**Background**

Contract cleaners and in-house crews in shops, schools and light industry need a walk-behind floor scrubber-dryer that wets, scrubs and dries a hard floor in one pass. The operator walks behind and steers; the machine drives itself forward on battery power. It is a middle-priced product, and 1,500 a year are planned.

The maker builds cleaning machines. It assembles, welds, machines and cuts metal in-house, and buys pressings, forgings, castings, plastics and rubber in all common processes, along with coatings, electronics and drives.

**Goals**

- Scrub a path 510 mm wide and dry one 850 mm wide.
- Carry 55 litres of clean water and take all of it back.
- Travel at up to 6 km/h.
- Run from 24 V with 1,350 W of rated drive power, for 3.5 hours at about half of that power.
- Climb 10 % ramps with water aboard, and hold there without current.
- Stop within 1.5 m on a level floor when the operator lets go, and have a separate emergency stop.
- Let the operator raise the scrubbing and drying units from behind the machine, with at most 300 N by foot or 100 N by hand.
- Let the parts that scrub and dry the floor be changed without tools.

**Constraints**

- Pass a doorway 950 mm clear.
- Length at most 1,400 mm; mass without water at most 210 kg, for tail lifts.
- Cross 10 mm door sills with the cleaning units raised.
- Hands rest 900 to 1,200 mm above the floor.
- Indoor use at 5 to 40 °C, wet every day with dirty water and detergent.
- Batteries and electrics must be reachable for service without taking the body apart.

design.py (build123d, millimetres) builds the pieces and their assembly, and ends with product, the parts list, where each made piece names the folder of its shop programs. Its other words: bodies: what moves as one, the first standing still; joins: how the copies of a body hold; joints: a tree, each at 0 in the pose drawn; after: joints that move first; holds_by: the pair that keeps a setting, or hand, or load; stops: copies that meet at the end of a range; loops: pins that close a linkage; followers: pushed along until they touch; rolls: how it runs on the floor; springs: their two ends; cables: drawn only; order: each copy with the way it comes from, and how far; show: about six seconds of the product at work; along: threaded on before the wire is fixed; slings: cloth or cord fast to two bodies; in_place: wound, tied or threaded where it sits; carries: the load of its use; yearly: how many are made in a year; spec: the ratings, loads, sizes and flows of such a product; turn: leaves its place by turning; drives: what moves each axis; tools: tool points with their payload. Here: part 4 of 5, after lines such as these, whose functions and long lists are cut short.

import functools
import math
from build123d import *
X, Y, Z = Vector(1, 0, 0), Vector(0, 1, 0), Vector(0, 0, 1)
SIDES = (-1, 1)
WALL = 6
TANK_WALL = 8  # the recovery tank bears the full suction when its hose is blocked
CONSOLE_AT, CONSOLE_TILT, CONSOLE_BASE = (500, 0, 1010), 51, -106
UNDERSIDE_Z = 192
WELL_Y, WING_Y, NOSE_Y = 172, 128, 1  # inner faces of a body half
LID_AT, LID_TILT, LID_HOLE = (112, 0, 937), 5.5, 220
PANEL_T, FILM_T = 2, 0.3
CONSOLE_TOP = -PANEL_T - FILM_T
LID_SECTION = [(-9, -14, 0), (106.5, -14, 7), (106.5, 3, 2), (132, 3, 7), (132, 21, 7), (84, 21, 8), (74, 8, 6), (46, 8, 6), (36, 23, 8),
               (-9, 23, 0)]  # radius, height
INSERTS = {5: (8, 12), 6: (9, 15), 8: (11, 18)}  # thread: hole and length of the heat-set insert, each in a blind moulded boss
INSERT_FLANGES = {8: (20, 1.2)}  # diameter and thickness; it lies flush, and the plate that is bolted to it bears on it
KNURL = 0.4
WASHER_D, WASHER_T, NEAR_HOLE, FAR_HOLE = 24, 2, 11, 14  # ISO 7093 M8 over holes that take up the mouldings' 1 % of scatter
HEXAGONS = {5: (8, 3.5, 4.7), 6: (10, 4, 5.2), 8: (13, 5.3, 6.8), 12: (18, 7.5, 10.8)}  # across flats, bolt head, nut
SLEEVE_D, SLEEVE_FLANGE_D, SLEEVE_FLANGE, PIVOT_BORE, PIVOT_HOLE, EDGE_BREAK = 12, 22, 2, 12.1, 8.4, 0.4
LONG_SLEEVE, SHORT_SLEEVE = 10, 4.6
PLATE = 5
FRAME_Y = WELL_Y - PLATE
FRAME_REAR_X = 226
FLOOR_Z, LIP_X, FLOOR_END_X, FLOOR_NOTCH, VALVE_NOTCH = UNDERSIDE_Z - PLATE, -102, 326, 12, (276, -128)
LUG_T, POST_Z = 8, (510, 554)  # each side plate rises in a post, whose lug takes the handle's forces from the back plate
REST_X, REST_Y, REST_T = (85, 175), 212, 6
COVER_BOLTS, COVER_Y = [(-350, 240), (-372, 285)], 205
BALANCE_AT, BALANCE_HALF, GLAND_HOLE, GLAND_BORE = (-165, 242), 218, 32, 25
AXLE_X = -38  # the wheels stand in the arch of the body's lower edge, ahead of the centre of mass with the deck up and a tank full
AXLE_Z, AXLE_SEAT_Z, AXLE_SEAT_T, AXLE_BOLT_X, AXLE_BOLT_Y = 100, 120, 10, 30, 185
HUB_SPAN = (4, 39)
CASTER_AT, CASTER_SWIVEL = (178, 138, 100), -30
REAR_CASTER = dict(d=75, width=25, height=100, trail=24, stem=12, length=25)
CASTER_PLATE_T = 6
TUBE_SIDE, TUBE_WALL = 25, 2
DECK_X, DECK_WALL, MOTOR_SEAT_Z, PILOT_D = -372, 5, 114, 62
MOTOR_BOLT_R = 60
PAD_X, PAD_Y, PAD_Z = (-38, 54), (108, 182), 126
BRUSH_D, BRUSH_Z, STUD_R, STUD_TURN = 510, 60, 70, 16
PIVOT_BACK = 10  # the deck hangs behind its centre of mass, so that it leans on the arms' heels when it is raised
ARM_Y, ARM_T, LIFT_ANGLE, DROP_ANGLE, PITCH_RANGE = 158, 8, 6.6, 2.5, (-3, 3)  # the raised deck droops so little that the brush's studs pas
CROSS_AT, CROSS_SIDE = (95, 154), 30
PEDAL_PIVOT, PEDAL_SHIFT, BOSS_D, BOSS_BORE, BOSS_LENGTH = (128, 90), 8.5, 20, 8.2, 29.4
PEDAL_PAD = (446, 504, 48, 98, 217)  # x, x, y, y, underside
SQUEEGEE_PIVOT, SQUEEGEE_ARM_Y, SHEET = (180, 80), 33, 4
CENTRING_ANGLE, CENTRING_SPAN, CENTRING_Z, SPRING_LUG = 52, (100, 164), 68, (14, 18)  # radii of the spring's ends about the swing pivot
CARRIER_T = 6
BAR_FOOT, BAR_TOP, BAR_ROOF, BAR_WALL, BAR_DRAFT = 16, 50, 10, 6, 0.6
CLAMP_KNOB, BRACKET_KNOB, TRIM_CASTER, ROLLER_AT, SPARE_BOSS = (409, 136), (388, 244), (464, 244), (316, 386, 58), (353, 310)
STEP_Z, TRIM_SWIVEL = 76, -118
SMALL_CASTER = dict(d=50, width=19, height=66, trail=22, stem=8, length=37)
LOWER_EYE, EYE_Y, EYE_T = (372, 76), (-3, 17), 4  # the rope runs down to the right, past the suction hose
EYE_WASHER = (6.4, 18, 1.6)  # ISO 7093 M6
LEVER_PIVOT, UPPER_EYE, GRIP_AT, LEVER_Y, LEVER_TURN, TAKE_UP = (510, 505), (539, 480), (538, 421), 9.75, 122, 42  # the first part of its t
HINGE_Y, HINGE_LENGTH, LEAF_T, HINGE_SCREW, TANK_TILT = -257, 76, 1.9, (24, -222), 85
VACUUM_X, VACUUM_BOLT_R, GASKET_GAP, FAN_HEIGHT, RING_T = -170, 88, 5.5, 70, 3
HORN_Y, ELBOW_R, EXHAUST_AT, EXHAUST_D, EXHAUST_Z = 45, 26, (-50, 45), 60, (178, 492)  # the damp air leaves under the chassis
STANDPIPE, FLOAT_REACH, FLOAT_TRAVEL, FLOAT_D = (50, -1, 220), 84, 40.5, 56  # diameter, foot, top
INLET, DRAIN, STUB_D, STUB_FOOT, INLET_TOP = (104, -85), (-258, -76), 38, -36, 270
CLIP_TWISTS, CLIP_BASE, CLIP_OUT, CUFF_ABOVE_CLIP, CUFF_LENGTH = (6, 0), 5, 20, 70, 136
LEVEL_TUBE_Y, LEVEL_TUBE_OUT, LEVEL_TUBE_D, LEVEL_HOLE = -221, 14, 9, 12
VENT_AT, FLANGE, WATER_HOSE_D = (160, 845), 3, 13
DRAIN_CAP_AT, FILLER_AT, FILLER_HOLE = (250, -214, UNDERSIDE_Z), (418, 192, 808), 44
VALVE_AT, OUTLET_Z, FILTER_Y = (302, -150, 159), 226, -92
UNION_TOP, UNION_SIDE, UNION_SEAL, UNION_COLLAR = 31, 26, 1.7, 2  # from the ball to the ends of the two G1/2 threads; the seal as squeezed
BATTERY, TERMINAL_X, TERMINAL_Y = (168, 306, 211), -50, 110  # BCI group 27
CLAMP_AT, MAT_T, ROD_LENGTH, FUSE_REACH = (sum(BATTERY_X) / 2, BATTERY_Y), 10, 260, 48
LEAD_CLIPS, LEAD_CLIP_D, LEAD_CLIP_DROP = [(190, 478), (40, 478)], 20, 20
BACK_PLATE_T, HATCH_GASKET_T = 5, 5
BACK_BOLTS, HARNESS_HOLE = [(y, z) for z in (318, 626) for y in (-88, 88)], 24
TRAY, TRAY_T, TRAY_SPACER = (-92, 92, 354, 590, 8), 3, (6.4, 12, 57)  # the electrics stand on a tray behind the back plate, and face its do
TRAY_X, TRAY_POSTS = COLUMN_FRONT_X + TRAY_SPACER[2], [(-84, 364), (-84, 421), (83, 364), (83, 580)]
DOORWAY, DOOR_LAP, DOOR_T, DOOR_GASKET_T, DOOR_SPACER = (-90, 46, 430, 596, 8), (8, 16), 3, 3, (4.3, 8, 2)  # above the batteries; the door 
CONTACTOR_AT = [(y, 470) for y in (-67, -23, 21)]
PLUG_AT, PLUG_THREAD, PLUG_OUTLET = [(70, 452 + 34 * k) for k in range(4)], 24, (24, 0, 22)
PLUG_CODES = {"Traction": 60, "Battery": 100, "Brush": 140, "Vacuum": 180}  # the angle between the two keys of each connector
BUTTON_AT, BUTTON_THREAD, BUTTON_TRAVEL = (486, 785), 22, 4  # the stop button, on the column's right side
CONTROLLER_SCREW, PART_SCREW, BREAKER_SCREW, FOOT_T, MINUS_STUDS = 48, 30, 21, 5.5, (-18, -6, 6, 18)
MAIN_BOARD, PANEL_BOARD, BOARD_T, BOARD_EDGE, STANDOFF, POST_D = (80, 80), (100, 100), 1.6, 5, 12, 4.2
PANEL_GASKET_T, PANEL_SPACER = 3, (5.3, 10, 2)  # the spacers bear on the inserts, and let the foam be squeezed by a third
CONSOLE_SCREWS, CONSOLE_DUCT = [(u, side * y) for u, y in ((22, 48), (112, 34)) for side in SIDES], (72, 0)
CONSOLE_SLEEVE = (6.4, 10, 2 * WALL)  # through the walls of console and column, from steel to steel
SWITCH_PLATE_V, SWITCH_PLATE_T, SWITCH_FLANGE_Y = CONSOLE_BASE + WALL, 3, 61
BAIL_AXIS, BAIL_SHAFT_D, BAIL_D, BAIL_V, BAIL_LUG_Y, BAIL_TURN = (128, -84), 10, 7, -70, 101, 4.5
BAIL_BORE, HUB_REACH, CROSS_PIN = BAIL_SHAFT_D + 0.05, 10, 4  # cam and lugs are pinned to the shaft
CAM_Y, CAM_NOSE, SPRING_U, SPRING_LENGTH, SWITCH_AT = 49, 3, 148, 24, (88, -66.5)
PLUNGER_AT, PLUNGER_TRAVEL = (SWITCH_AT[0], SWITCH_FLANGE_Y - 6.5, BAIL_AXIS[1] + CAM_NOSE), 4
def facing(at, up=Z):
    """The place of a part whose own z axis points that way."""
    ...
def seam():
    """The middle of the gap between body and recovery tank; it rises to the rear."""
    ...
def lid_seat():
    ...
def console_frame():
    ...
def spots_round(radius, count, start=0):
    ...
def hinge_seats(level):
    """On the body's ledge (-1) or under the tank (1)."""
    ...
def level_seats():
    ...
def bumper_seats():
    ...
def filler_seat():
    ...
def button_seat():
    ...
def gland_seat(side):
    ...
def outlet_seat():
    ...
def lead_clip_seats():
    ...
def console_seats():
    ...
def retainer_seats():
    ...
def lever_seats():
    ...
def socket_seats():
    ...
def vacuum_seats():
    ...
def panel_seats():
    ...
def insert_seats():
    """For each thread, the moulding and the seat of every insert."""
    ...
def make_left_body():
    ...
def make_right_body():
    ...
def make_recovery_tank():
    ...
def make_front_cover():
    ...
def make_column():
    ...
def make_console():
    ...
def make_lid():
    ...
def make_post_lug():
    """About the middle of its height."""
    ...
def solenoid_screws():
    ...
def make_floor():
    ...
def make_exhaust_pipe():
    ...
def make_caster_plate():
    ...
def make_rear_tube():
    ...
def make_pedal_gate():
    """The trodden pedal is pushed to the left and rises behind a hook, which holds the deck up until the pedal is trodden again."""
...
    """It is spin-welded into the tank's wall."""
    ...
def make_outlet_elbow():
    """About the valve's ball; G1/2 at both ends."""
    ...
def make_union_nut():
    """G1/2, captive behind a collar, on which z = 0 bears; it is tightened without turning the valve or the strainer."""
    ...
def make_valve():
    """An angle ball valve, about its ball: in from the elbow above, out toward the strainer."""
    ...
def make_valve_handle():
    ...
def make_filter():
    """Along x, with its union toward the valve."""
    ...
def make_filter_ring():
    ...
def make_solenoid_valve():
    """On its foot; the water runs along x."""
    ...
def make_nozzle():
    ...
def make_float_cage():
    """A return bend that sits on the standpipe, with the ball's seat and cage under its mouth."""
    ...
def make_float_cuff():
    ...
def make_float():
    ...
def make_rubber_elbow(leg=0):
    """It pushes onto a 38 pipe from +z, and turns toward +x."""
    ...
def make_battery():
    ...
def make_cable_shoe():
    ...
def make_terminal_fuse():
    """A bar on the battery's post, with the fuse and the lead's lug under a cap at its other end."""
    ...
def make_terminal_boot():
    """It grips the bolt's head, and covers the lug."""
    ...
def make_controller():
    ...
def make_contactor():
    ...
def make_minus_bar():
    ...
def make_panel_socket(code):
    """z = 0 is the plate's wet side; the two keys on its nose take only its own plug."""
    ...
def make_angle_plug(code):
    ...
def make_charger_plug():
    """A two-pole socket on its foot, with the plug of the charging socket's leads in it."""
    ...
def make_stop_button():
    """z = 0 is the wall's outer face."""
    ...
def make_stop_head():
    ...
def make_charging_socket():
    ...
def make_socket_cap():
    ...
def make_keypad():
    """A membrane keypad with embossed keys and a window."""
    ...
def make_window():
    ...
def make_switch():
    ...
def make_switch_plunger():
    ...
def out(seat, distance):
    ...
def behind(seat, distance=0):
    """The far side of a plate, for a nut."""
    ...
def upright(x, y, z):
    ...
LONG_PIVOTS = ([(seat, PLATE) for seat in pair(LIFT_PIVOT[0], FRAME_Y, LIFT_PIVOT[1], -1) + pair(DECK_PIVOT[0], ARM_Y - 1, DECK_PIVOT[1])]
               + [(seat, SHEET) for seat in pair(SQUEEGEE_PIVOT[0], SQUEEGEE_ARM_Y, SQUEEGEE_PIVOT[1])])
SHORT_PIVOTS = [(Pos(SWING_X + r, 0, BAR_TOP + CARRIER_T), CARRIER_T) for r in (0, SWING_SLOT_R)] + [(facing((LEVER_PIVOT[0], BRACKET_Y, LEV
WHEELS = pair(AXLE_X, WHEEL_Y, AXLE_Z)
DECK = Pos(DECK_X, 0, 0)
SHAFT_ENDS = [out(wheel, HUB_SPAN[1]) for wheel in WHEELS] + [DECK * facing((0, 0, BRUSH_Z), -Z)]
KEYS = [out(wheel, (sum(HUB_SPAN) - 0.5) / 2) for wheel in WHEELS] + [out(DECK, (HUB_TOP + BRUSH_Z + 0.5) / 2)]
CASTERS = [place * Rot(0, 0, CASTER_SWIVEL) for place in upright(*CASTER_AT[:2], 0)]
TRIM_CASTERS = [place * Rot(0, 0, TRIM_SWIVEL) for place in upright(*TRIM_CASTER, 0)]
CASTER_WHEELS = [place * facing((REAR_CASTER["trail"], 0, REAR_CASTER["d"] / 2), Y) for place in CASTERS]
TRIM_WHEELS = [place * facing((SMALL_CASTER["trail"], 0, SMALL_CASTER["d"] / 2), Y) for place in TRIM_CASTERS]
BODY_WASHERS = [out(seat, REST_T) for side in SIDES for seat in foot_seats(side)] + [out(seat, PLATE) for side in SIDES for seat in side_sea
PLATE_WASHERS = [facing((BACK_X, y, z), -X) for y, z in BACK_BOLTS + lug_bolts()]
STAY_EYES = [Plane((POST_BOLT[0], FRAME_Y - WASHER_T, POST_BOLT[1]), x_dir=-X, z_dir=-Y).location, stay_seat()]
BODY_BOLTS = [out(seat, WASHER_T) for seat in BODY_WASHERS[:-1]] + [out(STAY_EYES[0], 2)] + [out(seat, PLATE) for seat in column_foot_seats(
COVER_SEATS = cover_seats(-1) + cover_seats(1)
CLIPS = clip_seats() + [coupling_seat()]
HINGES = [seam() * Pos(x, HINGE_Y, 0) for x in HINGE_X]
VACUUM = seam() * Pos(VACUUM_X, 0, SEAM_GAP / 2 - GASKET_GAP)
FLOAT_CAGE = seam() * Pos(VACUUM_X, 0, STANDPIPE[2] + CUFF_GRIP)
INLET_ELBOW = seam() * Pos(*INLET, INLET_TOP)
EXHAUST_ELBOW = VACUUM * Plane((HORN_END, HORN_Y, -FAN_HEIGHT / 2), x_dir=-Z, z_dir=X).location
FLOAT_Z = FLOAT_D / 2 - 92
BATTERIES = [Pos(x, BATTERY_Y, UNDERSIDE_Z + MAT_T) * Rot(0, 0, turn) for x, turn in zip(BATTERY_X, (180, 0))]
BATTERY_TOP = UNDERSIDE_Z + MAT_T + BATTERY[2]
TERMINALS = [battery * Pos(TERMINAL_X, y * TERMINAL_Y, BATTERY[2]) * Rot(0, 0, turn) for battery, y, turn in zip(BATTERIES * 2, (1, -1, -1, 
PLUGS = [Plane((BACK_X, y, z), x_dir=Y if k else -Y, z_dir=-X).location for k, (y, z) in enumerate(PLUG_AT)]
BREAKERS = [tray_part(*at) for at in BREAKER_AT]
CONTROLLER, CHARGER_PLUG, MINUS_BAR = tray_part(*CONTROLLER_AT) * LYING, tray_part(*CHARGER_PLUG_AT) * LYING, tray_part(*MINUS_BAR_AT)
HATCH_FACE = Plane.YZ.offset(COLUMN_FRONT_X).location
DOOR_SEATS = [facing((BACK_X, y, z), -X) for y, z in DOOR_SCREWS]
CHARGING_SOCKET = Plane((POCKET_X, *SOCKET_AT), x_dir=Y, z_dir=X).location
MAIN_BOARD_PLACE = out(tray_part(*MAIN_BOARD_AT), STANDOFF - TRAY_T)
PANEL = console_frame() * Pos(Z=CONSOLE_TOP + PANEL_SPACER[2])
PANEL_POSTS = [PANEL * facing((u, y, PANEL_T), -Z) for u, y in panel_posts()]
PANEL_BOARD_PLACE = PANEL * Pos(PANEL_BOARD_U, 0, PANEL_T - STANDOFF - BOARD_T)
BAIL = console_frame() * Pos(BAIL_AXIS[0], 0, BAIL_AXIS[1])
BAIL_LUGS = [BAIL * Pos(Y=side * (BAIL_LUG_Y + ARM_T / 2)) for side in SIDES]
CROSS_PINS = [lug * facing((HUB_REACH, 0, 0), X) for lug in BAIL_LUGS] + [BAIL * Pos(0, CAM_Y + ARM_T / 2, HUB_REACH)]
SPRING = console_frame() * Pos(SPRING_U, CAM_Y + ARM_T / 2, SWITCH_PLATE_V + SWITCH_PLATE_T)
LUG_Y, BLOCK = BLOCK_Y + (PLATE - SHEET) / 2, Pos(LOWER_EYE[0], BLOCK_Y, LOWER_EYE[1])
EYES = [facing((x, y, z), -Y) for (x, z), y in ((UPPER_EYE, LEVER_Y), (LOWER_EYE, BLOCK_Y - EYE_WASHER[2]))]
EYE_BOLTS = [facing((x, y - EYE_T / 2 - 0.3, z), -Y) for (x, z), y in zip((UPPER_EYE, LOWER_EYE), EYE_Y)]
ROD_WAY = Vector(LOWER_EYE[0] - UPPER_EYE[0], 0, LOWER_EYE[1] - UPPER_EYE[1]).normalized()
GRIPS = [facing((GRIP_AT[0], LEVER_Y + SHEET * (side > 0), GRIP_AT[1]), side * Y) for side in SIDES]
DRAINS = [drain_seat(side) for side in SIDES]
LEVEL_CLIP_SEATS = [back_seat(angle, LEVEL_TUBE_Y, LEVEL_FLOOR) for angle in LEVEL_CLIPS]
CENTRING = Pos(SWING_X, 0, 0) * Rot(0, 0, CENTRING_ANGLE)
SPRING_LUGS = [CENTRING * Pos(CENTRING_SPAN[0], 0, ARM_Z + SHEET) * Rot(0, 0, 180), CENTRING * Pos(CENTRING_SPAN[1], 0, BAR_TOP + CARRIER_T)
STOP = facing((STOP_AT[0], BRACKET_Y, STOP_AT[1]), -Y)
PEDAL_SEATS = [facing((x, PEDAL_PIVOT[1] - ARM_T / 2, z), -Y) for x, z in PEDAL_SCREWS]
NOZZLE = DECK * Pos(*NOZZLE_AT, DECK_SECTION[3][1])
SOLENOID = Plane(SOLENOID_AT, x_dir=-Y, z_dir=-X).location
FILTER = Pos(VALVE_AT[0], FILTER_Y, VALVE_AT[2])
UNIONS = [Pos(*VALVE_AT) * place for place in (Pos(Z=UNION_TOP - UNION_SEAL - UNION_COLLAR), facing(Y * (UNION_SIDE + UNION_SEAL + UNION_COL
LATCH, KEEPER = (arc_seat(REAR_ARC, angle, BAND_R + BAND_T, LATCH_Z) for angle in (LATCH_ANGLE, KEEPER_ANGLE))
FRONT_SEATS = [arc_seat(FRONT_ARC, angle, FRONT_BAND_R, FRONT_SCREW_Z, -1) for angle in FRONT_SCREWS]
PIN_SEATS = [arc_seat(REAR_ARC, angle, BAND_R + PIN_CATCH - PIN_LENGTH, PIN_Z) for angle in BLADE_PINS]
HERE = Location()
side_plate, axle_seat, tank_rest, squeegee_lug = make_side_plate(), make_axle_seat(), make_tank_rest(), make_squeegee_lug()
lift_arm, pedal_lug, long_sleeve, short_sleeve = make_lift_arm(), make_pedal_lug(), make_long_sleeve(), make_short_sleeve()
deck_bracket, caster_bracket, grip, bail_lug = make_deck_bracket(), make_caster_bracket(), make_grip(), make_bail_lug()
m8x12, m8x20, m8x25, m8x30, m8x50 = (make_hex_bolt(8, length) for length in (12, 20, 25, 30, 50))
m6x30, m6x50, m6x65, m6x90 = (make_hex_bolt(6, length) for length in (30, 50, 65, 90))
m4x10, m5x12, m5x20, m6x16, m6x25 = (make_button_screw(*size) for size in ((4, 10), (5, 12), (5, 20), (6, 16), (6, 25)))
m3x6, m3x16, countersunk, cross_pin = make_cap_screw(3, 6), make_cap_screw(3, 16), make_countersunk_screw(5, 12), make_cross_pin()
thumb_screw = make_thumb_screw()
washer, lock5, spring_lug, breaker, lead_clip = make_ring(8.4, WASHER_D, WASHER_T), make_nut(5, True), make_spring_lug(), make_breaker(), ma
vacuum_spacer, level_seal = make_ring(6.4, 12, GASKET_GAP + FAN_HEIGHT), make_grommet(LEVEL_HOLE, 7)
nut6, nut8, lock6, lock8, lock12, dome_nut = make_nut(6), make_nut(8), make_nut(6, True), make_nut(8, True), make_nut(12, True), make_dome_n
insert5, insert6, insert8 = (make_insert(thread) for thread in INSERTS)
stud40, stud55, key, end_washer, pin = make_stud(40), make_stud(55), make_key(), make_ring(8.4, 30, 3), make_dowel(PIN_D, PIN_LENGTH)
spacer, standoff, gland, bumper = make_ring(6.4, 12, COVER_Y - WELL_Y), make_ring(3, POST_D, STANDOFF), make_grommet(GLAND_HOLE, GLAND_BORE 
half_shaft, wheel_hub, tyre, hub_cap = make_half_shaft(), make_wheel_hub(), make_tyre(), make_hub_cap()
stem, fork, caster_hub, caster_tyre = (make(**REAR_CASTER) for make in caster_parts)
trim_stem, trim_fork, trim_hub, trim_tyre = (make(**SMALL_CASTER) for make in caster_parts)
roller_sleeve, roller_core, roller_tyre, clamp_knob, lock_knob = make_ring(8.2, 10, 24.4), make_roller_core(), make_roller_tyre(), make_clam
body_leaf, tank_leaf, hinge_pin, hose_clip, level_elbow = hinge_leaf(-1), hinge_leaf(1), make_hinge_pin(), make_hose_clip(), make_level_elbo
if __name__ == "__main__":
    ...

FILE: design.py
    battery, shoe, contactor, grommet = make_battery(), make_cable_shoe(), make_contactor(), make_grommet(HARNESS_HOLE, 18)
    post_lug, boot, level_clip, union_nut, union_seal = make_post_lug(), make_terminal_boot(), make_level_clip(), make_union_nut(), make_ring(12, 18, 2)
    sockets, plugs = ([make(code) for code in PLUG_CODES.values()] for make in (make_panel_socket, make_angle_plug))
    socket_nut = make_panel_nut(PLUG_THREAD, 28)
    drain_neck, drain_cap, drain_seal = make_neck(30), make_neck_cap(30, 2.4), make_ring(22, 36, 3)
    eye_washer, console_sleeve, panel_spacer, tray_spacer, door_spacer = (make_ring(*size) for size in (EYE_WASHER, CONSOLE_SLEEVE, PANEL_SPACER, TRAY_SPACER, DOOR_SPACER))
    half_turns = [Rot(0, 0, 180), HERE]
    assembly = Compound(children=[
        HERE * make_floor(),  # Floor-1
        *[Pos(Y=y) * side_plate for y in (-WELL_Y, FRAME_Y)],  # Side plate
        *[Pos(Z=sum(POST_Z) / 2) * Rot(turn, 0, 0) * post_lug for turn in (180, 0)],  # Post lug
        Pos(*EXHAUST_AT) * make_exhaust_pipe(),  # Exhaust pipe-1
        *[Pos(X=AXLE_X) * turn * Pos(0, AXLE_BOLT_Y, AXLE_SEAT_Z) * axle_seat for turn in half_turns],  # Axle seat
        *[Pos(sum(REST_X) / 2, 0, UNDERSIDE_Z) * turn * tank_rest for turn in half_turns],  # Tank rest
        Pos(Z=CASTER_AT[2]) * make_caster_plate(),  # Caster plate-1
        Pos(FRAME_REAR_X - TUBE_SIDE / 2, 0, CASTER_AT[2] + CASTER_PLATE_T + TUBE_SIDE / 2) * make_rear_tube(),  # Rear tube-1
        HERE * make_pedal_gate(),  # Pedal gate-1
        *[Pos(SQUEEGEE_PIVOT[0], y, SQUEEGEE_PIVOT[1]) * squeegee_lug for y in (-SQUEEGEE_ARM_Y - 1 - ARM_T, SQUEEGEE_ARM_Y + 1)],  # Squeegee lug
        *[seat * long_sleeve for seat, _ in LONG_PIVOTS],  # Long sleeve
        *[seat * short_sleeve for seat, _ in SHORT_PIVOTS],  # Short sleeve
        *[out(seat, LONG_SLEEVE + SLEEVE_FLANGE) * m8x30 for seat, _ in LONG_PIVOTS],  # Long pivot bolt
        *[out(seat, SHORT_SLEEVE + SLEEVE_FLANGE) * m8x25 for seat, _ in SHORT_PIVOTS],  # Short pivot bolt
        *[behind(seat, t) * lock8 for seat, t in LONG_PIVOTS + SHORT_PIVOTS],  # Pivot nut

        Pos(AXLE_X, 0, AXLE_Z) * make_transaxle(),  # Transaxle-1
        *[facing((AXLE_X + x * AXLE_BOLT_X, y * AXLE_BOLT_Y, AXLE_SEAT_Z - 10), -Z) * m8x20 for y in SIDES for x in SIDES],  # Axle bolt
        *[wheel * half_shaft for wheel in WHEELS],  # Half shaft
        *[wheel * wheel_hub for wheel in WHEELS],  # Wheel hub
        *[wheel * tyre for wheel in WHEELS],  # Tyre
        *[wheel * hub_cap for wheel in WHEELS],  # Hub cap
        *[place * key for place in KEYS],  # Key
        *[seat * end_washer for seat in SHAFT_ENDS],  # End washer
        *[out(seat, 3) * m8x20 for seat in SHAFT_ENDS],  # Shaft bolt, thread lock
        *[place * stem for place in CASTERS],  # Caster stem
        *[place * fork for place in CASTERS],  # Caster fork
        *[place * caster_hub for place in CASTER_WHEELS],  # Caster hub
        *[place * caster_tyre for place in CASTER_WHEELS],  # Caster tyre
        *[out(place, CASTER_AT[2] + CASTER_PLATE_T) * lock12 for place in CASTERS],  # Caster nut

        *[Pos(Y=y) * lift_arm for y in (-ARM_Y - ARM_T, ARM_Y)],  # Lift arm
        Pos(CROSS_AT[0], 0, CROSS_AT[1]) * make_cross_tube(),  # Cross tube-1
        *[Pos(*PEDAL_PIVOT, CROSS_AT[1] + z) * pedal_lug for z in (-CROSS_SIDE / 2 - PLATE, CROSS_SIDE / 2)],  # Pedal lug
        Pos(*PEDAL_PIVOT, CROSS_AT[1] + CROSS_SIDE / 2 + PLATE) * m8x50,  # Pedal bolt-1
        behind(Pos(*PEDAL_PIVOT, CROSS_AT[1]), CROSS_SIDE / 2 + PLATE) * lock8,  # Pedal nut-1
        Pos(*PEDAL_PIVOT, CROSS_AT[1]) * make_pedal_boss(),  # Pedal boss-1
        Pos(Y=PEDAL_PIVOT[1]) * make_pedal_arm(),  # Pedal arm-1
        HERE * make_pedal_bracket(),  # Pedal bracket-1
        *[seat * m5x20 for seat in PEDAL_SEATS],  # Pedal screw
        *[behind(seat, ARM_T + SHEET) * lock5 for seat in PEDAL_SEATS],  # Pedal screw nut
        Pos(*PEDAL_PAD[::2]) * make_pedal_pad(),  # Pedal pad-1

        DECK * make_deck(),  # Deck-1
        DECK * make_skirt(),  # Skirt-1
        *[DECK * Pos(X=PIVOT_BACK) * turn * deck_bracket for turn in half_turns],  # Deck bracket
        *[DECK * Pos(x, y, PAD_Z + PLATE) * m8x20 for x, y in bracket_bolts()],  # Bracket bolt
        *[DECK * facing((x, y, PAD_Z - DECK_WALL), -Z) * lock8 for x, y in bracket_bolts()],  # Bracket nut
        out(DECK, MOTOR_SEAT_Z) * make_gearmotor(),  # Gearmotor-1
        *[DECK * facing((x, y, MOTOR_SEAT_Z - DECK_WALL), -Z) * m8x20 for x, y in spots_round(MOTOR_BOLT_R, 4, 45)],  # Motor bolt
        NOZZLE * make_nozzle(),  # Nozzle-1
        behind(NOZZLE, DECK_WALL) * make_nut(12, thin=True),  # Nozzle nut-1
        DECK * make_brush_shaft(),  # Brush shaft-1
        out(DECK, BRUSH_Z) * make_hub_boss(),  # Hub boss-1
        out(DECK, BRUSH_Z) * make_hub_plate(),  # Hub plate-1
        DECK * make_brush(),  # Brush-1

        HERE * make_left_body(),  # Left body-1
        HERE * make_right_body(),  # Right body-1
        HERE * make_column(),  # Column-1
        HERE * make_front_cover(),  # Front cover-1
        seam() * make_recovery_tank(),  # Recovery tank-1
        console_frame() * make_console(),  # Console-1
        *[seat * insert5 for _, seat in insert_seats()[5]],  # Insert M5
        *[seat * insert6 for _, seat in insert_seats()[6]],  # Insert M6
        *[seat * insert8 for _, seat in insert_seats()[8]],  # Insert M8
        *[seat * washer for seat in BODY_WASHERS + PLATE_WASHERS],  # Large washer
        *[seat * m8x20 for seat in BODY_BOLTS],  # Body bolt
        *[seat * shoe for seat in STAY_EYES],  # Stay eye
        out(STAY_EYES[1], 2) * m8x12,  # Stay bolt-1
        *[seat * spacer for seat in COVER_SEATS],  # Cover spacer
        *[out(seat, COVER_Y - FRAME_Y) * m6x50 for seat in COVER_SEATS],  # Cover bolt
        *[seat * bumper for seat in bumper_seats()],  # Bumper
        *[place * body_leaf for place in HINGES],  # Body leaf
        *[place * tank_leaf for place in HINGES],  # Tank leaf
        *[place * hinge_pin for place in HINGES],  # Hinge pin
        *[out(seat, LEAF_T) * countersunk for seat in hinge_seats(-1) + hinge_seats(1)],  # Hinge screw

        *[gland_seat(side) * gland for side in SIDES],  # Tank gland
        facing((BALANCE_AT[0], 0, BALANCE_AT[1]), Y) * make_balance_pipe(),  # Balance pipe-1
        *[seat * drain_neck for seat in DRAINS],  # Drain neck
        *[seat * drain_cap for seat in DRAINS],  # Drain cap
        *[out(seat, 19.4) * drain_seal for seat in DRAINS],  # Drain seal
        filler_seat() * make_neck(FILLER_HOLE),  # Filler neck-1
        filler_seat() * make_neck_cap(FILLER_HOLE),  # Filler cap-1
        *[seat * level_seal for seat in level_seats()],  # Level seal
        *[seat * Rot(0, 0, turn) * level_elbow for seat, turn in zip(level_seats(), (180, 0))],  # Level elbow
        HERE * make_level_tube(),  # Level tube-1
        *[seat * level_clip for seat in LEVEL_CLIP_SEATS],  # Level clip
        outlet_seat() * make_outlet_boss(),  # Outlet boss-1
        Pos(*VALVE_AT) * make_outlet_elbow(),  # Outlet elbow-1
        *[out(place, UNION_COLLAR) * union_seal for place in UNIONS],  # Union seal
        UNIONS[0] * union_nut,  # Valve nut-1
        UNIONS[1] * union_nut,  # Filter nut-1
        Pos(*VALVE_AT) * make_valve(),  # Ball valve-1
        Pos(*VALVE_AT) * make_valve_handle(),  # Valve handle-1
        FILTER * make_filter(),  # Filter-1
        FILTER * make_filter_ring(),  # Filter ring-1
        SOLENOID * make_solenoid_valve(),  # Solenoid valve-1
        *[facing(Vector(spot) - X * FOOT_T, -X) * m4x10 for spot in solenoid_screws()],  # Solenoid screw
        *[seat * hose_clip for seat in CLIPS],  # Hose clip
        *[out(seat, CLIP_BASE - 0.3) * countersunk for seat in CLIPS],  # Clip screw
        HERE * make_suction_hose(),  # Suction hose-1
        HERE * make_tank_hose(),  # Tank hose-1
        facing(coupling(), X) * make_hose_coupling(),  # Hose coupling-1
        HERE * make_drain_hose(),  # Drain hose-1
        cuff_top() * make_drain_plug(),  # Drain plug-1

        seam() * Pos(VACUUM_X, 0, 0) * make_standpipe(),  # Standpipe-1
        seam() * Pos(*INLET, 0) * make_inlet_pipe(),  # Inlet pipe-1
        INLET_ELBOW * make_rubber_elbow(),  # Inlet elbow-1
        seam() * Pos(*DRAIN, 0) * make_drain_stub(),  # Drain stub-1
        FLOAT_CAGE * make_float_cage(),  # Float cage-1
        FLOAT_CAGE * make_float_cuff(),  # Float cuff-1
        FLOAT_CAGE * Pos(FLOAT_REACH, 0, FLOAT_Z) * make_float(),  # Float-1
        out(VACUUM, GASKET_GAP) * make_vacuum_gasket(),  # Vacuum gasket-1
        VACUUM * make_vacuum_motor(),  # Vacuum motor-1
        EXHAUST_ELBOW * make_rubber_elbow(20),  # Exhaust elbow-1
        VACUUM * make_fan_guard(),  # Fan guard-1
        VACUUM * make_vacuum_rotor(),  # Vacuum rotor-1
        VACUUM * make_impeller(),  # Impeller-1
        *[seat * vacuum_spacer for seat in vacuum_seats()],  # Vacuum spacer
        out(VACUUM, -FAN_HEIGHT - RING_T) * make_clamp_ring(),  # Clamp ring-1
        *[out(seat, GASKET_GAP + FAN_HEIGHT + RING_T) * m6x90 for seat in vacuum_seats()],  # Vacuum bolt
        lid_seat().location * make_grommet(LID_HOLE, 2 * LID_SECTION[1][0] - 1.4, TANK_WALL),  # Lid seal-1
        lid_seat().location * make_lid(),  # Lid-1

        Pos(Z=UNDERSIDE_Z) * make_battery_mat(),  # Battery mat-1
        *[place * battery for place in BATTERIES],  # Battery
        *[place * shoe for place in TERMINALS[:3]],  # Cable shoe
        TERMINALS[3] * make_terminal_fuse(),  # Fuse-1
        *[out(place, 2) * m8x12 for place in TERMINALS],  # Terminal bolt
        *[place * boot for place in TERMINALS],  # Terminal boot
        Pos(*CLAMP_AT, FLOOR_Z - 10 + ROD_LENGTH) * make_stud(ROD_LENGTH),  # Clamp rod-1
        behind(Pos(*CLAMP_AT, FLOOR_Z)) * nut8,  # Rod nut-1
        Pos(*CLAMP_AT, BATTERY_TOP) * make_battery_clamp(),  # Battery clamp-1
        Pos(*CLAMP_AT, BATTERY_TOP + SHEET) * make_wing_nut(),  # Wing nut-1
        HERE * make_back_plate(),  # Back plate-1
        HATCH_FACE * make_hatch_gasket(),  # Hatch gasket-1
        HERE * make_tray(),  # Tray-1
        *[tray_part(*at) * tray_spacer for at in TRAY_POSTS],  # Tray spacer
        *[behind(tray_part(*at), TRAY_T) * m6x65 for at in TRAY_POSTS],  # Tray bolt
        out(HATCH_FACE, -BACK_PLATE_T - DOOR_GASKET_T) * make_door_gasket(),  # Door gasket-1
        *[seat * door_spacer for seat in DOOR_SEATS],  # Door spacer
        out(HATCH_FACE, -BACK_PLATE_T - DOOR_SPACER[2] - DOOR_T) * make_door(),  # Door-1
        *[out(seat, DOOR_SPACER[2] + DOOR_T) * m4x10 for seat in DOOR_SEATS],  # Door screw
        *[out(seat, WASHER_T) * m8x20 for seat in PLATE_WASHERS],  # Plate bolt
        console_frame() * Pos(*CONSOLE_DUCT, SWITCH_PLATE_V) * grommet,  # Harness grommet-1
        CONTROLLER * make_controller(),  # Traction controller-1
        *[tray_part(*at) * contactor for at in CONTACTOR_AT],  # Contactor
        MINUS_BAR * make_minus_bar(),  # Minus bar-1
        *[place * breaker for place in BREAKERS[:2]],  # Motor breaker
        BREAKERS[2] * breaker,  # Charger breaker-1
        BREAKERS[3] * breaker,  # Control breaker-1
        CHARGER_PLUG * make_charger_plug(),  # Charger plug-1
        PLUGS[0] * sockets[0],  # Traction socket-1
        PLUGS[1] * sockets[1],  # Battery socket-1
        PLUGS[2] * sockets[2],  # Brush socket-1
        PLUGS[3] * sockets[3],  # Vacuum socket-1
        *[behind(place, BACK_PLATE_T) * socket_nut for place in PLUGS],  # Socket nut
        PLUGS[0] * plugs[0],  # Traction plug-1

        PLUGS[1] * plugs[1],  # Battery plug-1
        PLUGS[2] * plugs[2],  # Brush plug-1
        PLUGS[3] * plugs[3],  # Vacuum plug-1
        button_seat() * make_stop_button(),  # Stop button-1
        button_seat() * make_stop_head(),  # Stop head-1
        behind(button_seat(), WALL) * make_panel_nut(BUTTON_THREAD, 27),  # Button nut-1
        *[out(seat, FOOT_T) * m4x10 for seat in tray_screws()],  # Part screw
        *[seat * lead_clip for seat in lead_clip_seats()],  # Lead clip
        *[out(seat, 3) * m5x12 for seat in lead_clip_seats()],  # Lead clip screw
        MAIN_BOARD_PLACE * make_main_board(),  # Main board-1
        *[seat * standoff for seat in main_board_posts() + PANEL_POSTS],  # Standoff
        *[out(seat, STANDOFF + BOARD_T) * m3x6 for seat in main_board_posts() + PANEL_POSTS],  # Board screw
        CHARGING_SOCKET * make_charging_socket(),  # Charging socket-1
        CHARGING_SOCKET * make_socket_cap(),  # Socket cap-1
        *[out(seat, 3) * m5x12 for seat in socket_seats()],  # Socket screw

        console_frame() * make_switch_plate(),  # Switch plate-1
        console_frame() * Pos(Z=CONSOLE_BASE - WALL) * make_handle_plate(),  # Handle plate-1
        *[seat * countersunk for seat in retainer_seats()],  # Retaining screw
        *[out(seat, -WALL) * console_sleeve for seat in console_seats()],  # Console sleeve
        *[out(seat, WALL + SWITCH_PLATE_T) * m6x25 for seat in console_seats()],  # Console screw
        console_frame() * make_switch(),  # Bail switch-1
        console_frame() * Pos(*PLUNGER_AT) * make_switch_plunger(),  # Switch plunger-1
        *[console_frame() * facing((u, SWITCH_FLANGE_Y - 10, v), -Y) * m3x16 for u, v in switch_screws()],  # Switch screw
        out(SPRING, -SWITCH_PLATE_T) * pin,  # Spring pin-1
        SPRING * make_bail_spring(),  # Bail spring-1
        BAIL * Pos(Y=CAM_Y) * make_bail_cam(),  # Bail cam-1
        BAIL * Rot(90, 0, 0) * make_bail_shaft(),  # Bail shaft-1
        *[place * bail_lug for place in BAIL_LUGS],  # Bail lug
        *[seat * cross_pin for seat in CROSS_PINS],  # Cross pin
        console_frame() * Pos(Z=BAIL_V) * make_bail(),  # Bail-1
        console_frame() * Pos(Z=CONSOLE_TOP) * make_panel_gasket(),  # Panel gasket-1
        *[console_frame() * seat * panel_spacer for seat in panel_seats()],  # Panel spacer
        PANEL * make_panel_plate(),  # Panel plate-1
        out(PANEL, PANEL_T) * make_keypad(),  # Keypad-1
        out(PANEL, PANEL_T) * make_window(),  # Display window-1
        PANEL_BOARD_PLACE * make_panel_board(),  # Panel board-1
        *[console_frame() * out(seat, PANEL_SPACER[2] + PANEL_T + FILM_T) * m5x12 for seat in panel_seats()],  # Panel screw

        HERE * make_lever_bracket(),  # Lever bracket-1
        *[out(seat, SHEET) * m6x16 for seat in lever_seats()],  # Lever screw
        STOP * make_cap_screw(6, 12),  # Stop screw-1
        behind(STOP, SHEET) * lock6,  # Stop nut-1
        Pos(Y=LEVER_Y) * make_lever(),  # Lever-1
        out(GRIPS[0], (40 - SHEET) / 2) * stud40,  # Grip stud-1
        *[seat * grip for seat in GRIPS],  # Grip
        Plane((UPPER_EYE[0], EYE_Y[0], UPPER_EYE[1]), x_dir=Y.cross(ROD_WAY), z_dir=ROD_WAY).location * make_lift_cable(),  # Lift cable-1
        EYE_BOLTS[0] * m6x30,  # Upper eye bolt-1
        EYE_BOLTS[1] * m6x30,  # Lower eye bolt-1
        *[seat * nut6 for seat in (out(EYES[0], HEXAGONS[6][2]), *EYES)],  # Eye nut
        *[behind(seat, t) * lock6 for seat, t in zip(EYES, (SHEET, PLATE + 2 * EYE_WASHER[2]))],  # Eye lock nut
        BLOCK * make_slide_block(),  # Slide block-1
        *[behind(EYES[1], t) * eye_washer for t in (0, PLATE + EYE_WASHER[2])],  # Eye washer

        HERE * make_squeegee_arm(),  # Squeegee arm-1
        Pos(LOWER_EYE[0], LUG_Y, LOWER_EYE[1]) * make_cable_lug(),  # Cable lug-1
        Pos(Z=BAR_TOP) * make_carrier(),  # Carrier-1
        *[place * spring_lug for place in SPRING_LUGS],  # Spring lug
        CENTRING * facing((CENTRING_SPAN[0], 0, CENTRING_Z), X) * make_centring_spring(),  # Centring spring-1
        HERE * make_squeegee_bar(),  # Squeegee bar-1
        *[place * Rot(0, 0, 20) * clamp_knob for place in upright(*CLAMP_KNOB, BAR_TOP + CARRIER_T)],  # Clamp knob
        HERE * make_rear_blade(),  # Rear blade-1
        HERE * make_left_band(),  # Left band-1
        HERE * make_right_band(),  # Right band-1
        *[seat * pin for seat in PIN_SEATS],  # Blade pin
        LATCH * make_latch(),  # Latch-1
        LATCH * make_latch_grip(),  # Latch grip-1
        KEEPER * make_keeper(),  # Keeper-1
        HERE * make_front_blade(),  # Front blade-1
        HERE * make_front_band(),  # Front band-1
        *[seat * thumb_screw for seat in FRONT_SEATS],  # Band screw
        *[place * caster_bracket for place in upright(0, TRIM_CASTER[1], 0)],  # Caster bracket
        *[place * stud40 for place in upright(*BRACKET_KNOB, BAR_TOP + 29)],  # Bracket stud
        *[place * Rot(0, 0, 35) * lock_knob for place in upright(*BRACKET_KNOB, BAR_TOP + SHEET) + upright(*TRIM_CASTER, STEP_Z + SHEET)],  # Lock knob
        *[place * trim_stem for place in TRIM_CASTERS],  # Trim stem
        *[place * trim_fork for place in TRIM_CASTERS],  # Trim fork
        *[place * trim_hub for place in TRIM_WHEELS],  # Trim hub
        *[place * trim_tyre for place in TRIM_WHEELS],  # Trim tyre
        *[out(place, 33) * stud55 for place in upright(*ROLLER_AT)],  # Roller stud
        *[out(place, -0.2) * roller_sleeve for place in upright(*ROLLER_AT)],  # Roller sleeve
        *[place * roller_core for place in upright(*ROLLER_AT)],  # Roller core
        *[place * roller_tyre for place in upright(*ROLLER_AT)],  # Roller tyre
        *[out(place, 24.2) * dome_nut for place in upright(*ROLLER_AT)],  # Roller nut
    ])


# ------------------------------------------------------------------ the product

GREY, BLUE, BLACK, STEEL, STAINLESS = "#6c7072 plastic", "#0070ff plastic", "black paint", "mild steel S235", "stainless steel 304"


def made(name, material, finish, **more):
    return {name: {"folder": name.lower().replace(" ", "_"), "material": material, "finish": finish, **more}}


def bought(name, sold_as, finish=None, grams=None, material=None, **more):
    words = {"bought": sold_as, "finish": finish, "grams": grams, "material": material, **more}
    return {name: {word: value for word, value in words.items() if value is not None}}


def thread(d, start, end, male=False, pitch=None):
    return {"male": male, "d": d, "pitch": pitch or {4: 0.7, 5: 0.8, 6: 1, 8: 1.25, 12: 1.75}[d], "from": list(start), "to": list(end)}


def copies(name, first, last=None):
    """Name-1 to Name-first, or Name-first to Name-last."""
    return [f"{name}-{k}" for k in (range(first, last + 1) if last else range(1, first + 1))]


def ones(*names):
    return [name + "-1" for name in names]


def xyz(vector):
    return [round(value, 4) for value in Vector(vector)]


def way(seat):
    return xyz(Plane(seat).z_dir)


def spot(place, *local):
    return xyz((place * Pos(*local)).position)


def put(names, source, travel, **more):
    """A step of the order; source is a direction, or a seat whose z axis gives it."""
    return {"put": [names] if isinstance(names, str) else names, "from": way(source) if isinstance(source, Location) else xyz(source), "travel": travel, **more}


def put_each(name, seats, travel, first=1):
    return [put(f"{name}-{first + k}", seat, travel) for k, seat in enumerate(seats)]


def path(names, *moves):
    return {"put": [names] if isinstance(names, str) else names, "path": [xyz(move) for move in moves]}


def group(name, first, *steps):
    return {"group": name, "steps": [{"put": [first] if isinstance(first, str) else first}, *steps]}


def inserts_of(host):
    return [(f"Insert M{d}-{k + 1}", seat) for d, rows in insert_seats().items() for k, (name, seat) in enumerate(rows) if name == host]


def press_inserts(host):
    return [put(copy, seat, 22) for copy, seat in inserts_of(host)]


def pivot_copies(first, last):
    """The sleeves, bolts and nuts of pivots 1 to 6 (long) and 7 to 9 (short)."""
    kind = lambda k: ("Long", k) if k <= len(LONG_PIVOTS) else ("Short", k - len(LONG_PIVOTS))
    return [name for k in range(first, last + 1) for name in ("%s sleeve-%d" % kind(k), "%s pivot bolt-%d" % kind(k), f"Pivot nut-{k}")]


def fit_pivots(first, last):
    steps = []
    for k in range(first, last + 1):
        seat, (sleeve, bolt, nut) = (LONG_PIVOTS + SHORT_PIVOTS)[k - 1][0], pivot_copies(k, k)
        steps += [put(sleeve, seat, 14), put(bolt, seat, 32), put(nut, behind(seat), 16)]
    return steps


def hinge(name, on, moves, at, axis, **more):
    return {"name": name, "type": "hinge", "on": on, "moves": moves, "at": xyz(at), "axis": xyz(axis), **more}


def cable(d, finish, *stops):
    """Stops are points on the frame, or (body, point); it runs smoothly through them."""
    stops = [stop if len(tuple(stop)) == 2 else ("frame", stop) for stop in stops]
    spots = [Vector(*point) for _, point in stops]
    headings = [((spots[min(k + 1, len(spots) - 1)] - here).normalized() if k < len(spots) - 1 else Vector()) + ((here - spots[k - 1]).normalized() if k else Vector())
                for k, here in enumerate(spots)]
    return {"d": d, "finish": finish, "through": [[body, xyz(point), xyz(heading.normalized())] for (body, _), point, heading in zip(stops, spots, headings)]}


def twin(d, *stops):
    """A red and a black core side by side."""
    stops = [stop if len(stop) == 2 else ("frame", stop) for stop in stops]
    return [cable(d, finish, *((body, Vector(*point) + (Y + Z) * side * 0.36 * d) for body, point in stops)) for finish, side in (("red rubber", 1), ("black rubber", -1))]


def lead(d, finish, start, end, *over):
    """A lead in the column, which passes over spots (y, z, height) of the tray."""
    return cable(d, finish, start, *((TRAY_X - height, y, z) for y, z, height in over), end)


def stud_of(at, side):
    return spot(tray_part(*at), 0, side * 11, 52)


def breaker_stud(k, side):
    return spot(BREAKERS[k], 0, side * 7, 27)


def socket_pin(k, side):
    return spot(PLUGS[k], 0, side * 4.5, -24)


def from_plug(k):
    return [spot(PLUGS[k] * Pos(*PLUG_OUTLET), run, 0, 0) for run in (0, 10)]


def through_clips(y, z):
    """Along the right wall through both lead clips, so far off their middle."""
    return [(x + run, WELL_Y - 1.5 - LEAD_CLIP_D / 2 + y, height + z) for x, height in LEAD_CLIPS for run in (14, -14)]


SIDE_NAMES = ("left", "right")
HOSTS = ("Left body", "Right body", "Column", "Front cover", "Recovery tank", "Console")
SEAM_X, SEAM_UP, PANEL_U, PANEL_UP = Plane(seam()).x_dir, Plane(seam()).z_dir, Plane(console_frame()).x_dir, Plane(console_frame()).z_dir
BRUSH_RELAY, MAIN_RELAY, VACUUM_RELAY = CONTACTOR_AT
B_MINUS, B_PLUS, MOTOR_A, MOTOR_B = (spot(CONTROLLER, -24, y, 39) for y in (-30, -10, 10, 30))
MINUS = [spot(MINUS_BAR, 0, y, 28) for y in MINUS_STUDS]
RED_WIRE, BLACK_WIRE, GREY_WIRE = "red rubber", "black rubber", "grey rubber"
board_plug = lambda a, b: spot(MAIN_BOARD_PLACE, a, b, BOARD_T)
TRANSAXLE = "transaxle gear motor 24 V 300 W, 22:1 with differential, and 24 V spring-applied brake 1.5 N m with hand release"
GEARMOTOR = "brush gear motor 24 V 550 W, 16:1, 180 rpm, suppressed"
VACUUM_MOTOR = "two-stage tangential bypass vacuum motor 24 V 500 W with fan guard"
BALL_VALVE, STRAINER = "angle ball valve G1/2 with union nut", "water strainer G1/2 with union nut"
CONNECTOR, STOP_BUTTON = "sealed panel connector 24, 2 x 100 A and 2 x 5 A, keyed %d degrees, with angle plug", "latching mushroom stop button 22, break contact 10 A, sealed"
CASTER, TRIM = "swivel caster 75, stem M12", "swivel caster 50, stem M8"
BUTT_HINGE, TOGGLE, SHUT_OFF = "loose-pin butt hinge 76 with 85 degree stop", "toggle latch 4001 with keeper", "float shut-off 50 with cage and ball"

product = {
    "name": "Walk-behind floor scrubber-dryer",
    "yearly": 1500,
    "pieces": {
        **{name: words for piece in ("Side plate", "Axle seat", "Tank rest", "Caster plate", "Rear tube", "Pedal gate", "Squeegee lug", "Lift arm", "Cross tube",
                                     "Pedal lug",
                                     "Pedal boss", "Pedal bracket", "Deck bracket", "Squeegee arm", "Cable lug", "Spring lug", "Carrier", "Lever", "Lever bracket",
                                     "Battery clamp", "Post lug")
           for name, words in made(piece, STEEL, BLACK).items()},
        **{name: words for piece in ("Back plate", "Tray", "Door", "Handle plate", "Switch plate", "Clamp ring") for name, words in made(piece, STEEL, "zinc steel").items()},
        **made("Caster bracket", STEEL, "zinc steel", threads=[thread(8, (TRIM_CASTER[0], 0, STEP_Z), (TRIM_CASTER[0], 0, STEP_Z + SHEET))]),
        **{name: words for piece in ("Long sleeve", "Short sleeve", "Hub boss", "Hub plate", "Left band", "Right band", "Front band", "Bail", "Bail lug", "Bail shaft",
                                     "Bail cam", "Bail spring", "Centring spring", "Slide block")
           for name, words in made(piece, STAINLESS, "stainless steel").items()},
        **{name: words for piece in ("Left body", "Right body", "Column", "Front cover", "Console", "Standpipe", "Inlet pipe", "Drain stub", "Hose coupling",
                                     "Balance pipe")
           for name, words in made(piece, "HDPE", GREY).items()},
        **made("Floor", STEEL, BLACK, threads=[thread(8, (*CLAMP_AT, FLOOR_Z), (*CLAMP_AT, UNDERSIDE_Z))]), **made("Pedal arm", "structural steel S355", BLACK),
        **made("Exhaust pipe", STAINLESS, BLACK),
        **{name: words for piece in ("Hatch gasket", "Door gasket", "Panel gasket") for name, words in made(piece, "foam", "black rubber").items()},
        **made("Recovery tank", "HDPE", BLUE), **made("Lid", "HDPE", BLUE),
        **made("Deck", "aluminium A356", "#c4c6c9 paint"),
        **made("Squeegee bar", "aluminium A356", "#c4c6c9 paint", threads=[thread(d, at, at + along * depth) for at, along, d, depth in bar_bores() if d == 8 or depth == BAR_WALL + 3]),
        **made("Rear blade", "rubber NR", "#d9435f rubber"), **made("Front blade", "rubber NR", "#d9435f rubber"), **made("Pedal pad", "rubber EPDM", "black rubber"),
        **made("Vacuum gasket", "foam", "black rubber"), **made("Battery mat", "rubber EPDM", "black rubber"), **made("Grip", "acetal (POM)", "#34373a plastic"),
        **made("Panel plate", "aluminium 5052-H32", "aluminium"), **made("Main board", "FR4", "green plastic"), **made("Panel board", "FR4", "green plastic"),

        # Thread lock goes on the axle, motor and shaft bolts, the console's screws and the studs in bar and grips, and on the M8 bolts in inserts, which get only 6 N m.
        **{name: {"bought": size, "finish": "stainless steel"} for size, names in {
            "ISO4017 M8x12": ["Terminal bolt", "Stay bolt"],
            "ISO4017 M8x20": ["Axle bolt", "Shaft bolt, thread lock", "Bracket bolt", "Motor bolt", "Body bolt", "Plate bolt"], "ISO4017 M8x25": ["Short pivot bolt"],
            "ISO4017 M8x30": ["Long pivot bolt"], "ISO4017 M8x50": ["Pedal bolt"], "ISO4017 M6x30": ["Upper eye bolt", "Lower eye bolt"],
            "ISO4017 M6x50": ["Cover bolt"], "ISO4017 M6x65": ["Tray bolt"],
            "ISO4017 M6x90": ["Vacuum bolt"],
            "ISO7380 M4x10": ["Part screw", "Solenoid screw", "Door screw"], "ISO7380 M5x12": ["Lead clip screw", "Socket screw", "Panel screw"],
            "ISO7380 M5x20": ["Pedal screw"],
            "ISO7380 M6x16": ["Lever screw"], "ISO7380 M6x25": ["Console screw"], "ISO4762 M3x6": ["Board screw"], "ISO4762 M3x16": ["Switch screw"],
            "ISO4762 M6x12": ["Stop screw"], "ISO10642 M5x12": ["Hinge screw", "Clip screw", "Retaining screw"],
            "ISO7040 M5": ["Pedal screw nut"], "ISO7040 M6": ["Eye lock nut", "Stop nut"], "ISO7040 M8": ["Pivot nut", "Pedal nut", "Bracket nut"],
            "ISO7040 M12": ["Caster nut"],
            "ISO4032 M6": ["Eye nut"], "ISO4032 M8": ["Rod nut"], "ISO4035 M12": ["Nozzle nut"],
            "DIN1587 M8": ["Roller nut"], "DIN315 M8": ["Wing nut"], "ROD M8x40": ["Grip stud", "Bracket stud"], "ROD M8x55": ["Roller stud"],
            f"ROD M8x{ROD_LENGTH}": ["Clamp rod"],
            f"STANDOFF M3x{STANDOFF}": ["Standoff"]}.items() for name in names},
        **{name: words for d, (hole, length) in INSERTS.items()
           for name, words in bought(f"Insert M{d}", f"knurled brass heat-set insert M{d} x {length}, knurl {hole + KNURL:g}"
                                     + (", flange %g x %g" % INSERT_FLANGES[d] if d in INSERT_FLANGES else ""), "brass", material="brass C360",
                                     threads=[thread(d, (0, 0, 0), (0, 0, -length))]).items()},
        **bought("Large washer", f"large plain washer ISO 7093, 8.4 x {WASHER_D} x {WASHER_T}", "stainless steel", material=STAINLESS),
        **bought("Eye washer", "large plain washer ISO 7093, %g x %g x %g" % EYE_WASHER, "stainless steel", material=STAINLESS),
        **bought("Cross pin", f"coiled spring pin ISO 8750 {CROSS_PIN} x {2 * HUB_REACH}", "stainless steel", material="stainless spring steel 301"),
        **{name: words for piece, (bore_d, d, length) in (("Console sleeve", CONSOLE_SLEEVE), ("Panel spacer", PANEL_SPACER), ("Door spacer", DOOR_SPACER))
           for name, words in bought(piece, f"spacer {d} x {bore_d} x {length}", "stainless steel", material=STAINLESS).items()},
        **bought("Tray spacer", "spacer 12 x 6.4 x 57", "aluminium", material="aluminium 6061-T6"),
        **bought("Stay eye", "swaged eye for wire rope 2.5, M8", "stainless steel", material=STAINLESS),
        **bought("Key", "parallel key DIN 6885 A 6 x 6 x 25", "steel", material="steel C45"),
        **bought("End washer", "shaft end washer 8.4 x 30 x 3", "stainless steel", material=STAINLESS),
        **bought("Cover spacer", "spacer 12 x 6.4 x 33", "aluminium", material="aluminium 6061-T6"),
        **bought("Vacuum spacer", "spacer 12 x 6.4 x 75.5", "aluminium", material="aluminium 6061-T6"),
        **{name: words for piece in ("Blade pin", "Spring pin") for name, words in bought(piece, "knurled pin 6 x 12", "stainless steel", material=STAINLESS).items()},

        **bought("Transaxle", TRANSAXLE, BLACK, 14600),
        **bought("Half shaft", TRANSAXLE, "steel", 360, threads=[thread(8, (0, 0, HUB_SPAN[1] - 0.5), (0, 0, HUB_SPAN[1] - 22.5))]),
        **bought("Wheel hub", "drive wheel 200 x 48, keyed bore 20", "aluminium", 800), **bought("Tyre", "drive wheel 200 x 48, keyed bore 20", "#a4a8aa rubber", 750),
        **bought("Hub cap", "snap-in hub cap 56", "#9a9fa3 plastic", 10, "PP"),
        **bought("Caster stem", CASTER, "zinc steel", 130,
                 threads=[thread(12, (0, 0, REAR_CASTER["height"]), (0, 0, REAR_CASTER["height"] + REAR_CASTER["length"]), True)]),
        **bought("Caster fork", CASTER, "zinc steel", 240), **bought("Caster hub", CASTER, "#70767b plastic", 50), **bought("Caster tyre", CASTER, "#5a6066 rubber", 65),
        **bought("Trim stem", TRIM, "zinc steel", 48, threads=[thread(8, (0, 0, SMALL_CASTER["height"]), (0, 0, SMALL_CASTER["height"] + SMALL_CASTER["length"]), True)]),
        **bought("Trim fork", TRIM, "zinc steel", 70), **bought("Trim hub", TRIM, "#d5d6d2 plastic", 14), **bought("Trim tyre", TRIM, "#2e3134 rubber", 20),
        **bought("Roller sleeve", "spacer 10 x 8.2 x 24.4", "stainless steel", material=STAINLESS),
        **bought("Roller core", "bumper roller 72 x 24", "#d0d2d6 plastic", 40), **bought("Roller tyre", "bumper roller 72 x 24", "#4d5153 rubber", 50),
        **bought("Clamp knob", "star knob 76 with stud M8 x 16", "#ffae12 plastic", 55, threads=[thread(8, (0, 0, 0), (0, 0, -16), True)]),
        **bought("Band screw", "knurled thumb screw DIN 464, M5 x 12", "stainless steel", material=STAINLESS, threads=[thread(5, (0, 0, 0), (0, 0, -12), True)]),
        **bought("Lock knob", "star knob 58, through thread M8", "black plastic", 28, threads=[thread(8, (0, 0, 0), (0, 0, 16))]),
        **bought("Gearmotor", GEARMOTOR, "#9b9da0 paint", 10000, threads=[thread(8, (x, y, 0), (x, y, 20)) for x, y in spots_round(MOTOR_BOLT_R, 4, 45)]),
        **bought("Brush shaft", GEARMOTOR, "steel", 290, threads=[thread(8, (0, 0, BRUSH_Z + 0.5), (0, 0, BRUSH_Z + 22.5))]),
        **bought("Brush", "disc brush 510, three-stud drive", "black plastic", 3200, "PP"),
        # The skirt's channel is rubber and its bristles are polypropylene
        **bought("Skirt", "clip-on bristle strip 1800 x 33", "#232426 rubber", 420, "rubber EPDM"),
        **bought("Nozzle", "hose nozzle M12 x 10", "brass", 25, threads=[thread(12, (0, 0, 0), (0, 0, -12), True)]),
        **bought("Vacuum motor", VACUUM_MOTOR, "zinc steel", 2500), **bought("Vacuum rotor", VACUUM_MOTOR, "steel", 700),
        **bought("Impeller", VACUUM_MOTOR, "aluminium", 150), **bought("Fan guard", VACUUM_MOTOR, "black plastic", 25),
        **bought("Float cage", SHUT_OFF, "black plastic", 180, "PP"), **bought("Float cuff", SHUT_OFF, "black rubber", material="rubber EPDM"),
        **bought("Float", SHUT_OFF, "white plastic", 14, "PP"),
        **bought("Inlet elbow", "rubber elbow 38", "black rubber", material="rubber EPDM"),
        **bought("Exhaust elbow", "rubber elbow 38 with long leg", "black rubber", material="rubber EPDM"),
        **bought("Body leaf", BUTT_HINGE, "stainless steel", material=STAINLESS), **bought("Tank leaf", BUTT_HINGE, "stainless steel", material=STAINLESS),
        **bought("Hinge pin", "knurled hinge pin 5 x 76", "stainless steel", material=STAINLESS),
        **bought("Latch", TOGGLE, "stainless steel", material=STAINLESS), **bought("Latch grip", "push-on latch grip 26 x 20", "#e8402e plastic", 2, "TPE"),
        **bought("Keeper", "latch keeper 26", "stainless steel", material=STAINLESS),
        **bought("Lift cable", "wire rope 2.5 with swaged eyes, 438 between centres", "stainless steel", 25, STAINLESS),
        **bought("Bumper", "push-in bumper 22 x 4", "black rubber", material="rubber EPDM"),
        **bought("Tank gland", "pipe-to-tank seal 25 x 32", "black rubber", material="rubber EPDM"),
        **bought("Lid seal", "edge seal ring 220", "black rubber", material="rubber EPDM"),
        **bought("Harness grommet", "cable grommet 18 x 24", "black rubber", material="rubber EPDM"),
        **{name: words for use, hole in (("Drain", 30), ("Filler", FILLER_HOLE)) for name, words in {
            **bought(use + " neck", f"spin-weld neck {hole}", GREY, material="HDPE", threads=[thread(hole + 6, (0, 0, 3), (0, 0, 20), True, 3)]),
            **bought(use + " cap", f"ribbed screw cap {hole + 6}", "#3c4043 plastic", material="PP", threads=[thread(hole + 6, (0, 0, 4), (0, 0, 20), pitch=3)])}.items()},
        **bought("Drain seal", "flat seal 22 x 36 x 3", "black rubber", material="rubber EPDM"),
        **bought("Level seal", "tank grommet 8 x 12", "#3c4043 rubber", material="rubber EPDM"),
        **bought("Outlet boss", "spin-weld boss G1/2", GREY, material="HDPE", threads=[thread(21, (0, 0, FLANGE), (0, 0, -14), pitch=1.814)]),
        **bought("Level elbow", "push-in barbed elbow 8 x 6", "#d8d8d8 plastic", material="PP"),
        **bought("Level tube", "clear hose 9 x 6", "clear", material="silicone", tube=LEVEL_TUBE_D),
        **bought("Level clip", "weld-on tube clip 9", GREY, material="HDPE"),
        **bought("Outlet elbow", "elbow G1/2, male ends", "chrome", 130,
                 threads=[thread(21, (0, 0, UNION_TOP), (0, 0, UNION_TOP + 12), True, 1.814),
                          thread(21, *((0, y - WELL_Y - VALVE_AT[1], OUTLET_Z - VALVE_AT[2]) for y in (FLANGE + 4, -12)), True, 1.814)]),
        **bought("Ball valve", BALL_VALVE, "chrome", 170, threads=[thread(21, (0, 15, 0), (0, UNION_SIDE, 0), True, 1.814)]),
        **bought("Valve handle", BALL_VALVE, "#1f6fd6 plastic", 40),
        **{name: words for piece, unit in (("Valve nut", BALL_VALVE), ("Filter nut", STRAINER))
           for name, words in bought(piece, unit, "chrome", 28, threads=[thread(21, (0, 0, 1), (0, 0, 11.5), pitch=1.814)]).items()},
        **bought("Union seal", "flat seal 12 x 18 x 2", "black rubber", material="rubber EPDM"),
        **bought("Filter", STRAINER, "chrome", 190), **bought("Filter ring", STRAINER, "#b8625a plastic", 9),
        **bought("Solenoid valve", "solenoid water valve 24 V 8 W", "black plastic", 190),
        **bought("Hose clip", "hose clip 44", "black plastic", material="PA6"),
        **bought("Suction hose", "corrugated suction hose 38 x 830 with cuffs", "#17181a plastic", 400, "TPE"),
        **bought("Tank hose", "corrugated hose 38 x 450 with cuffs and band clamps", "#17181a plastic", 220, "TPE"),
        **bought("Drain hose", "corrugated drain hose 38 x 1190 with cuffs and band clamp", "#17181a plastic", 520, "TPE"),
        **bought("Drain plug", "drain hose cap 38 with strap", "#17181a plastic", 45, "TPE"),
        **bought("Battery", "lead-acid traction battery 12 V 100 Ah, sealed, BCI group 27", "#2b2d30 plastic", 30000,
                 threads=[thread(8, (TERMINAL_X, side * TERMINAL_Y, BATTERY[2]), (TERMINAL_X, side * TERMINAL_Y, BATTERY[2] - 14)) for side in SIDES]),
        **bought("Cable shoe", "crimp cable lug 16 mm2, M8", "tin", material="copper"),
        **bought("Traction controller", "reversing PWM motor controller 24 V 45 A with two drive modes, regenerative braking, precharge and brake output", "black plastic", 450),
        **bought("Contactor", "DC contactor 24 V 100 A", "black plastic", 330), **bought("Fuse", "battery terminal fuse 100 A with holder and cap", "red plastic", 110),
        **{name: words for piece, amps in (("Motor breaker", 30), ("Charger breaker", 20), ("Control breaker", 5))
           for name, words in bought(piece, f"self-resetting thermal circuit breaker 24 V {amps} A, with studs", "black plastic", 30).items()},
        **bought("Minus bar", "bus bar 150 A, four studs", "black plastic", 70), **bought("Terminal boot", "terminal boot M8", "black rubber", material="rubber EPDM"),
        **{name: words for use, code in PLUG_CODES.items() for name, words in {
            **bought(use + " socket", CONNECTOR % code, "black plastic", 35, threads=[thread(PLUG_THREAD, (0, 0, 0), (0, 0, -14), True, 1.5)]),
            **bought(use + " plug", CONNECTOR % code, "black plastic", 45)}.items()},
        **bought("Socket nut", "panel nut M24 x 1.5", "black plastic", 3, threads=[thread(PLUG_THREAD, (0, 0, 0), (0, 0, 5), pitch=1.5)]),
        **bought("Charger plug", "keyed two-pole connector 30 A, on a foot", "black plastic", 25),
        **bought("Stop button", STOP_BUTTON, "yellow plastic", 35, threads=[thread(BUTTON_THREAD, (0, 0, 0), (0, 0, -16), True, 1)]),
        **bought("Stop head", STOP_BUTTON, "red plastic", 15),
        **bought("Button nut", "panel nut M22 x 1", "black plastic", 3, threads=[thread(BUTTON_THREAD, (0, 0, 0), (0, 0, 5), pitch=1)]),
        **bought("Lead clip", "P-clip 20", "black plastic", material="PA6"),
        **bought("Charging socket", "charging socket 24 V 20 A with inhibit pin", "black plastic", 45),
        **bought("Socket cap", "push-on sealing cap 23", "black rubber", material="rubber EPDM"),
        **bought("Keypad", "membrane keypad, 7 keys, with window", "#33373a plastic", 12, "PET"),
        **bought("Display window", "membrane keypad, 7 keys, with window", "clear", 1, "PET"),
        **bought("Bail switch", "sealed plunger microswitch 5 A, IP67", "black plastic", 7),
        **bought("Switch plunger", "sealed plunger microswitch 5 A, IP67", "red plastic", material="acetal (POM)"),
    },
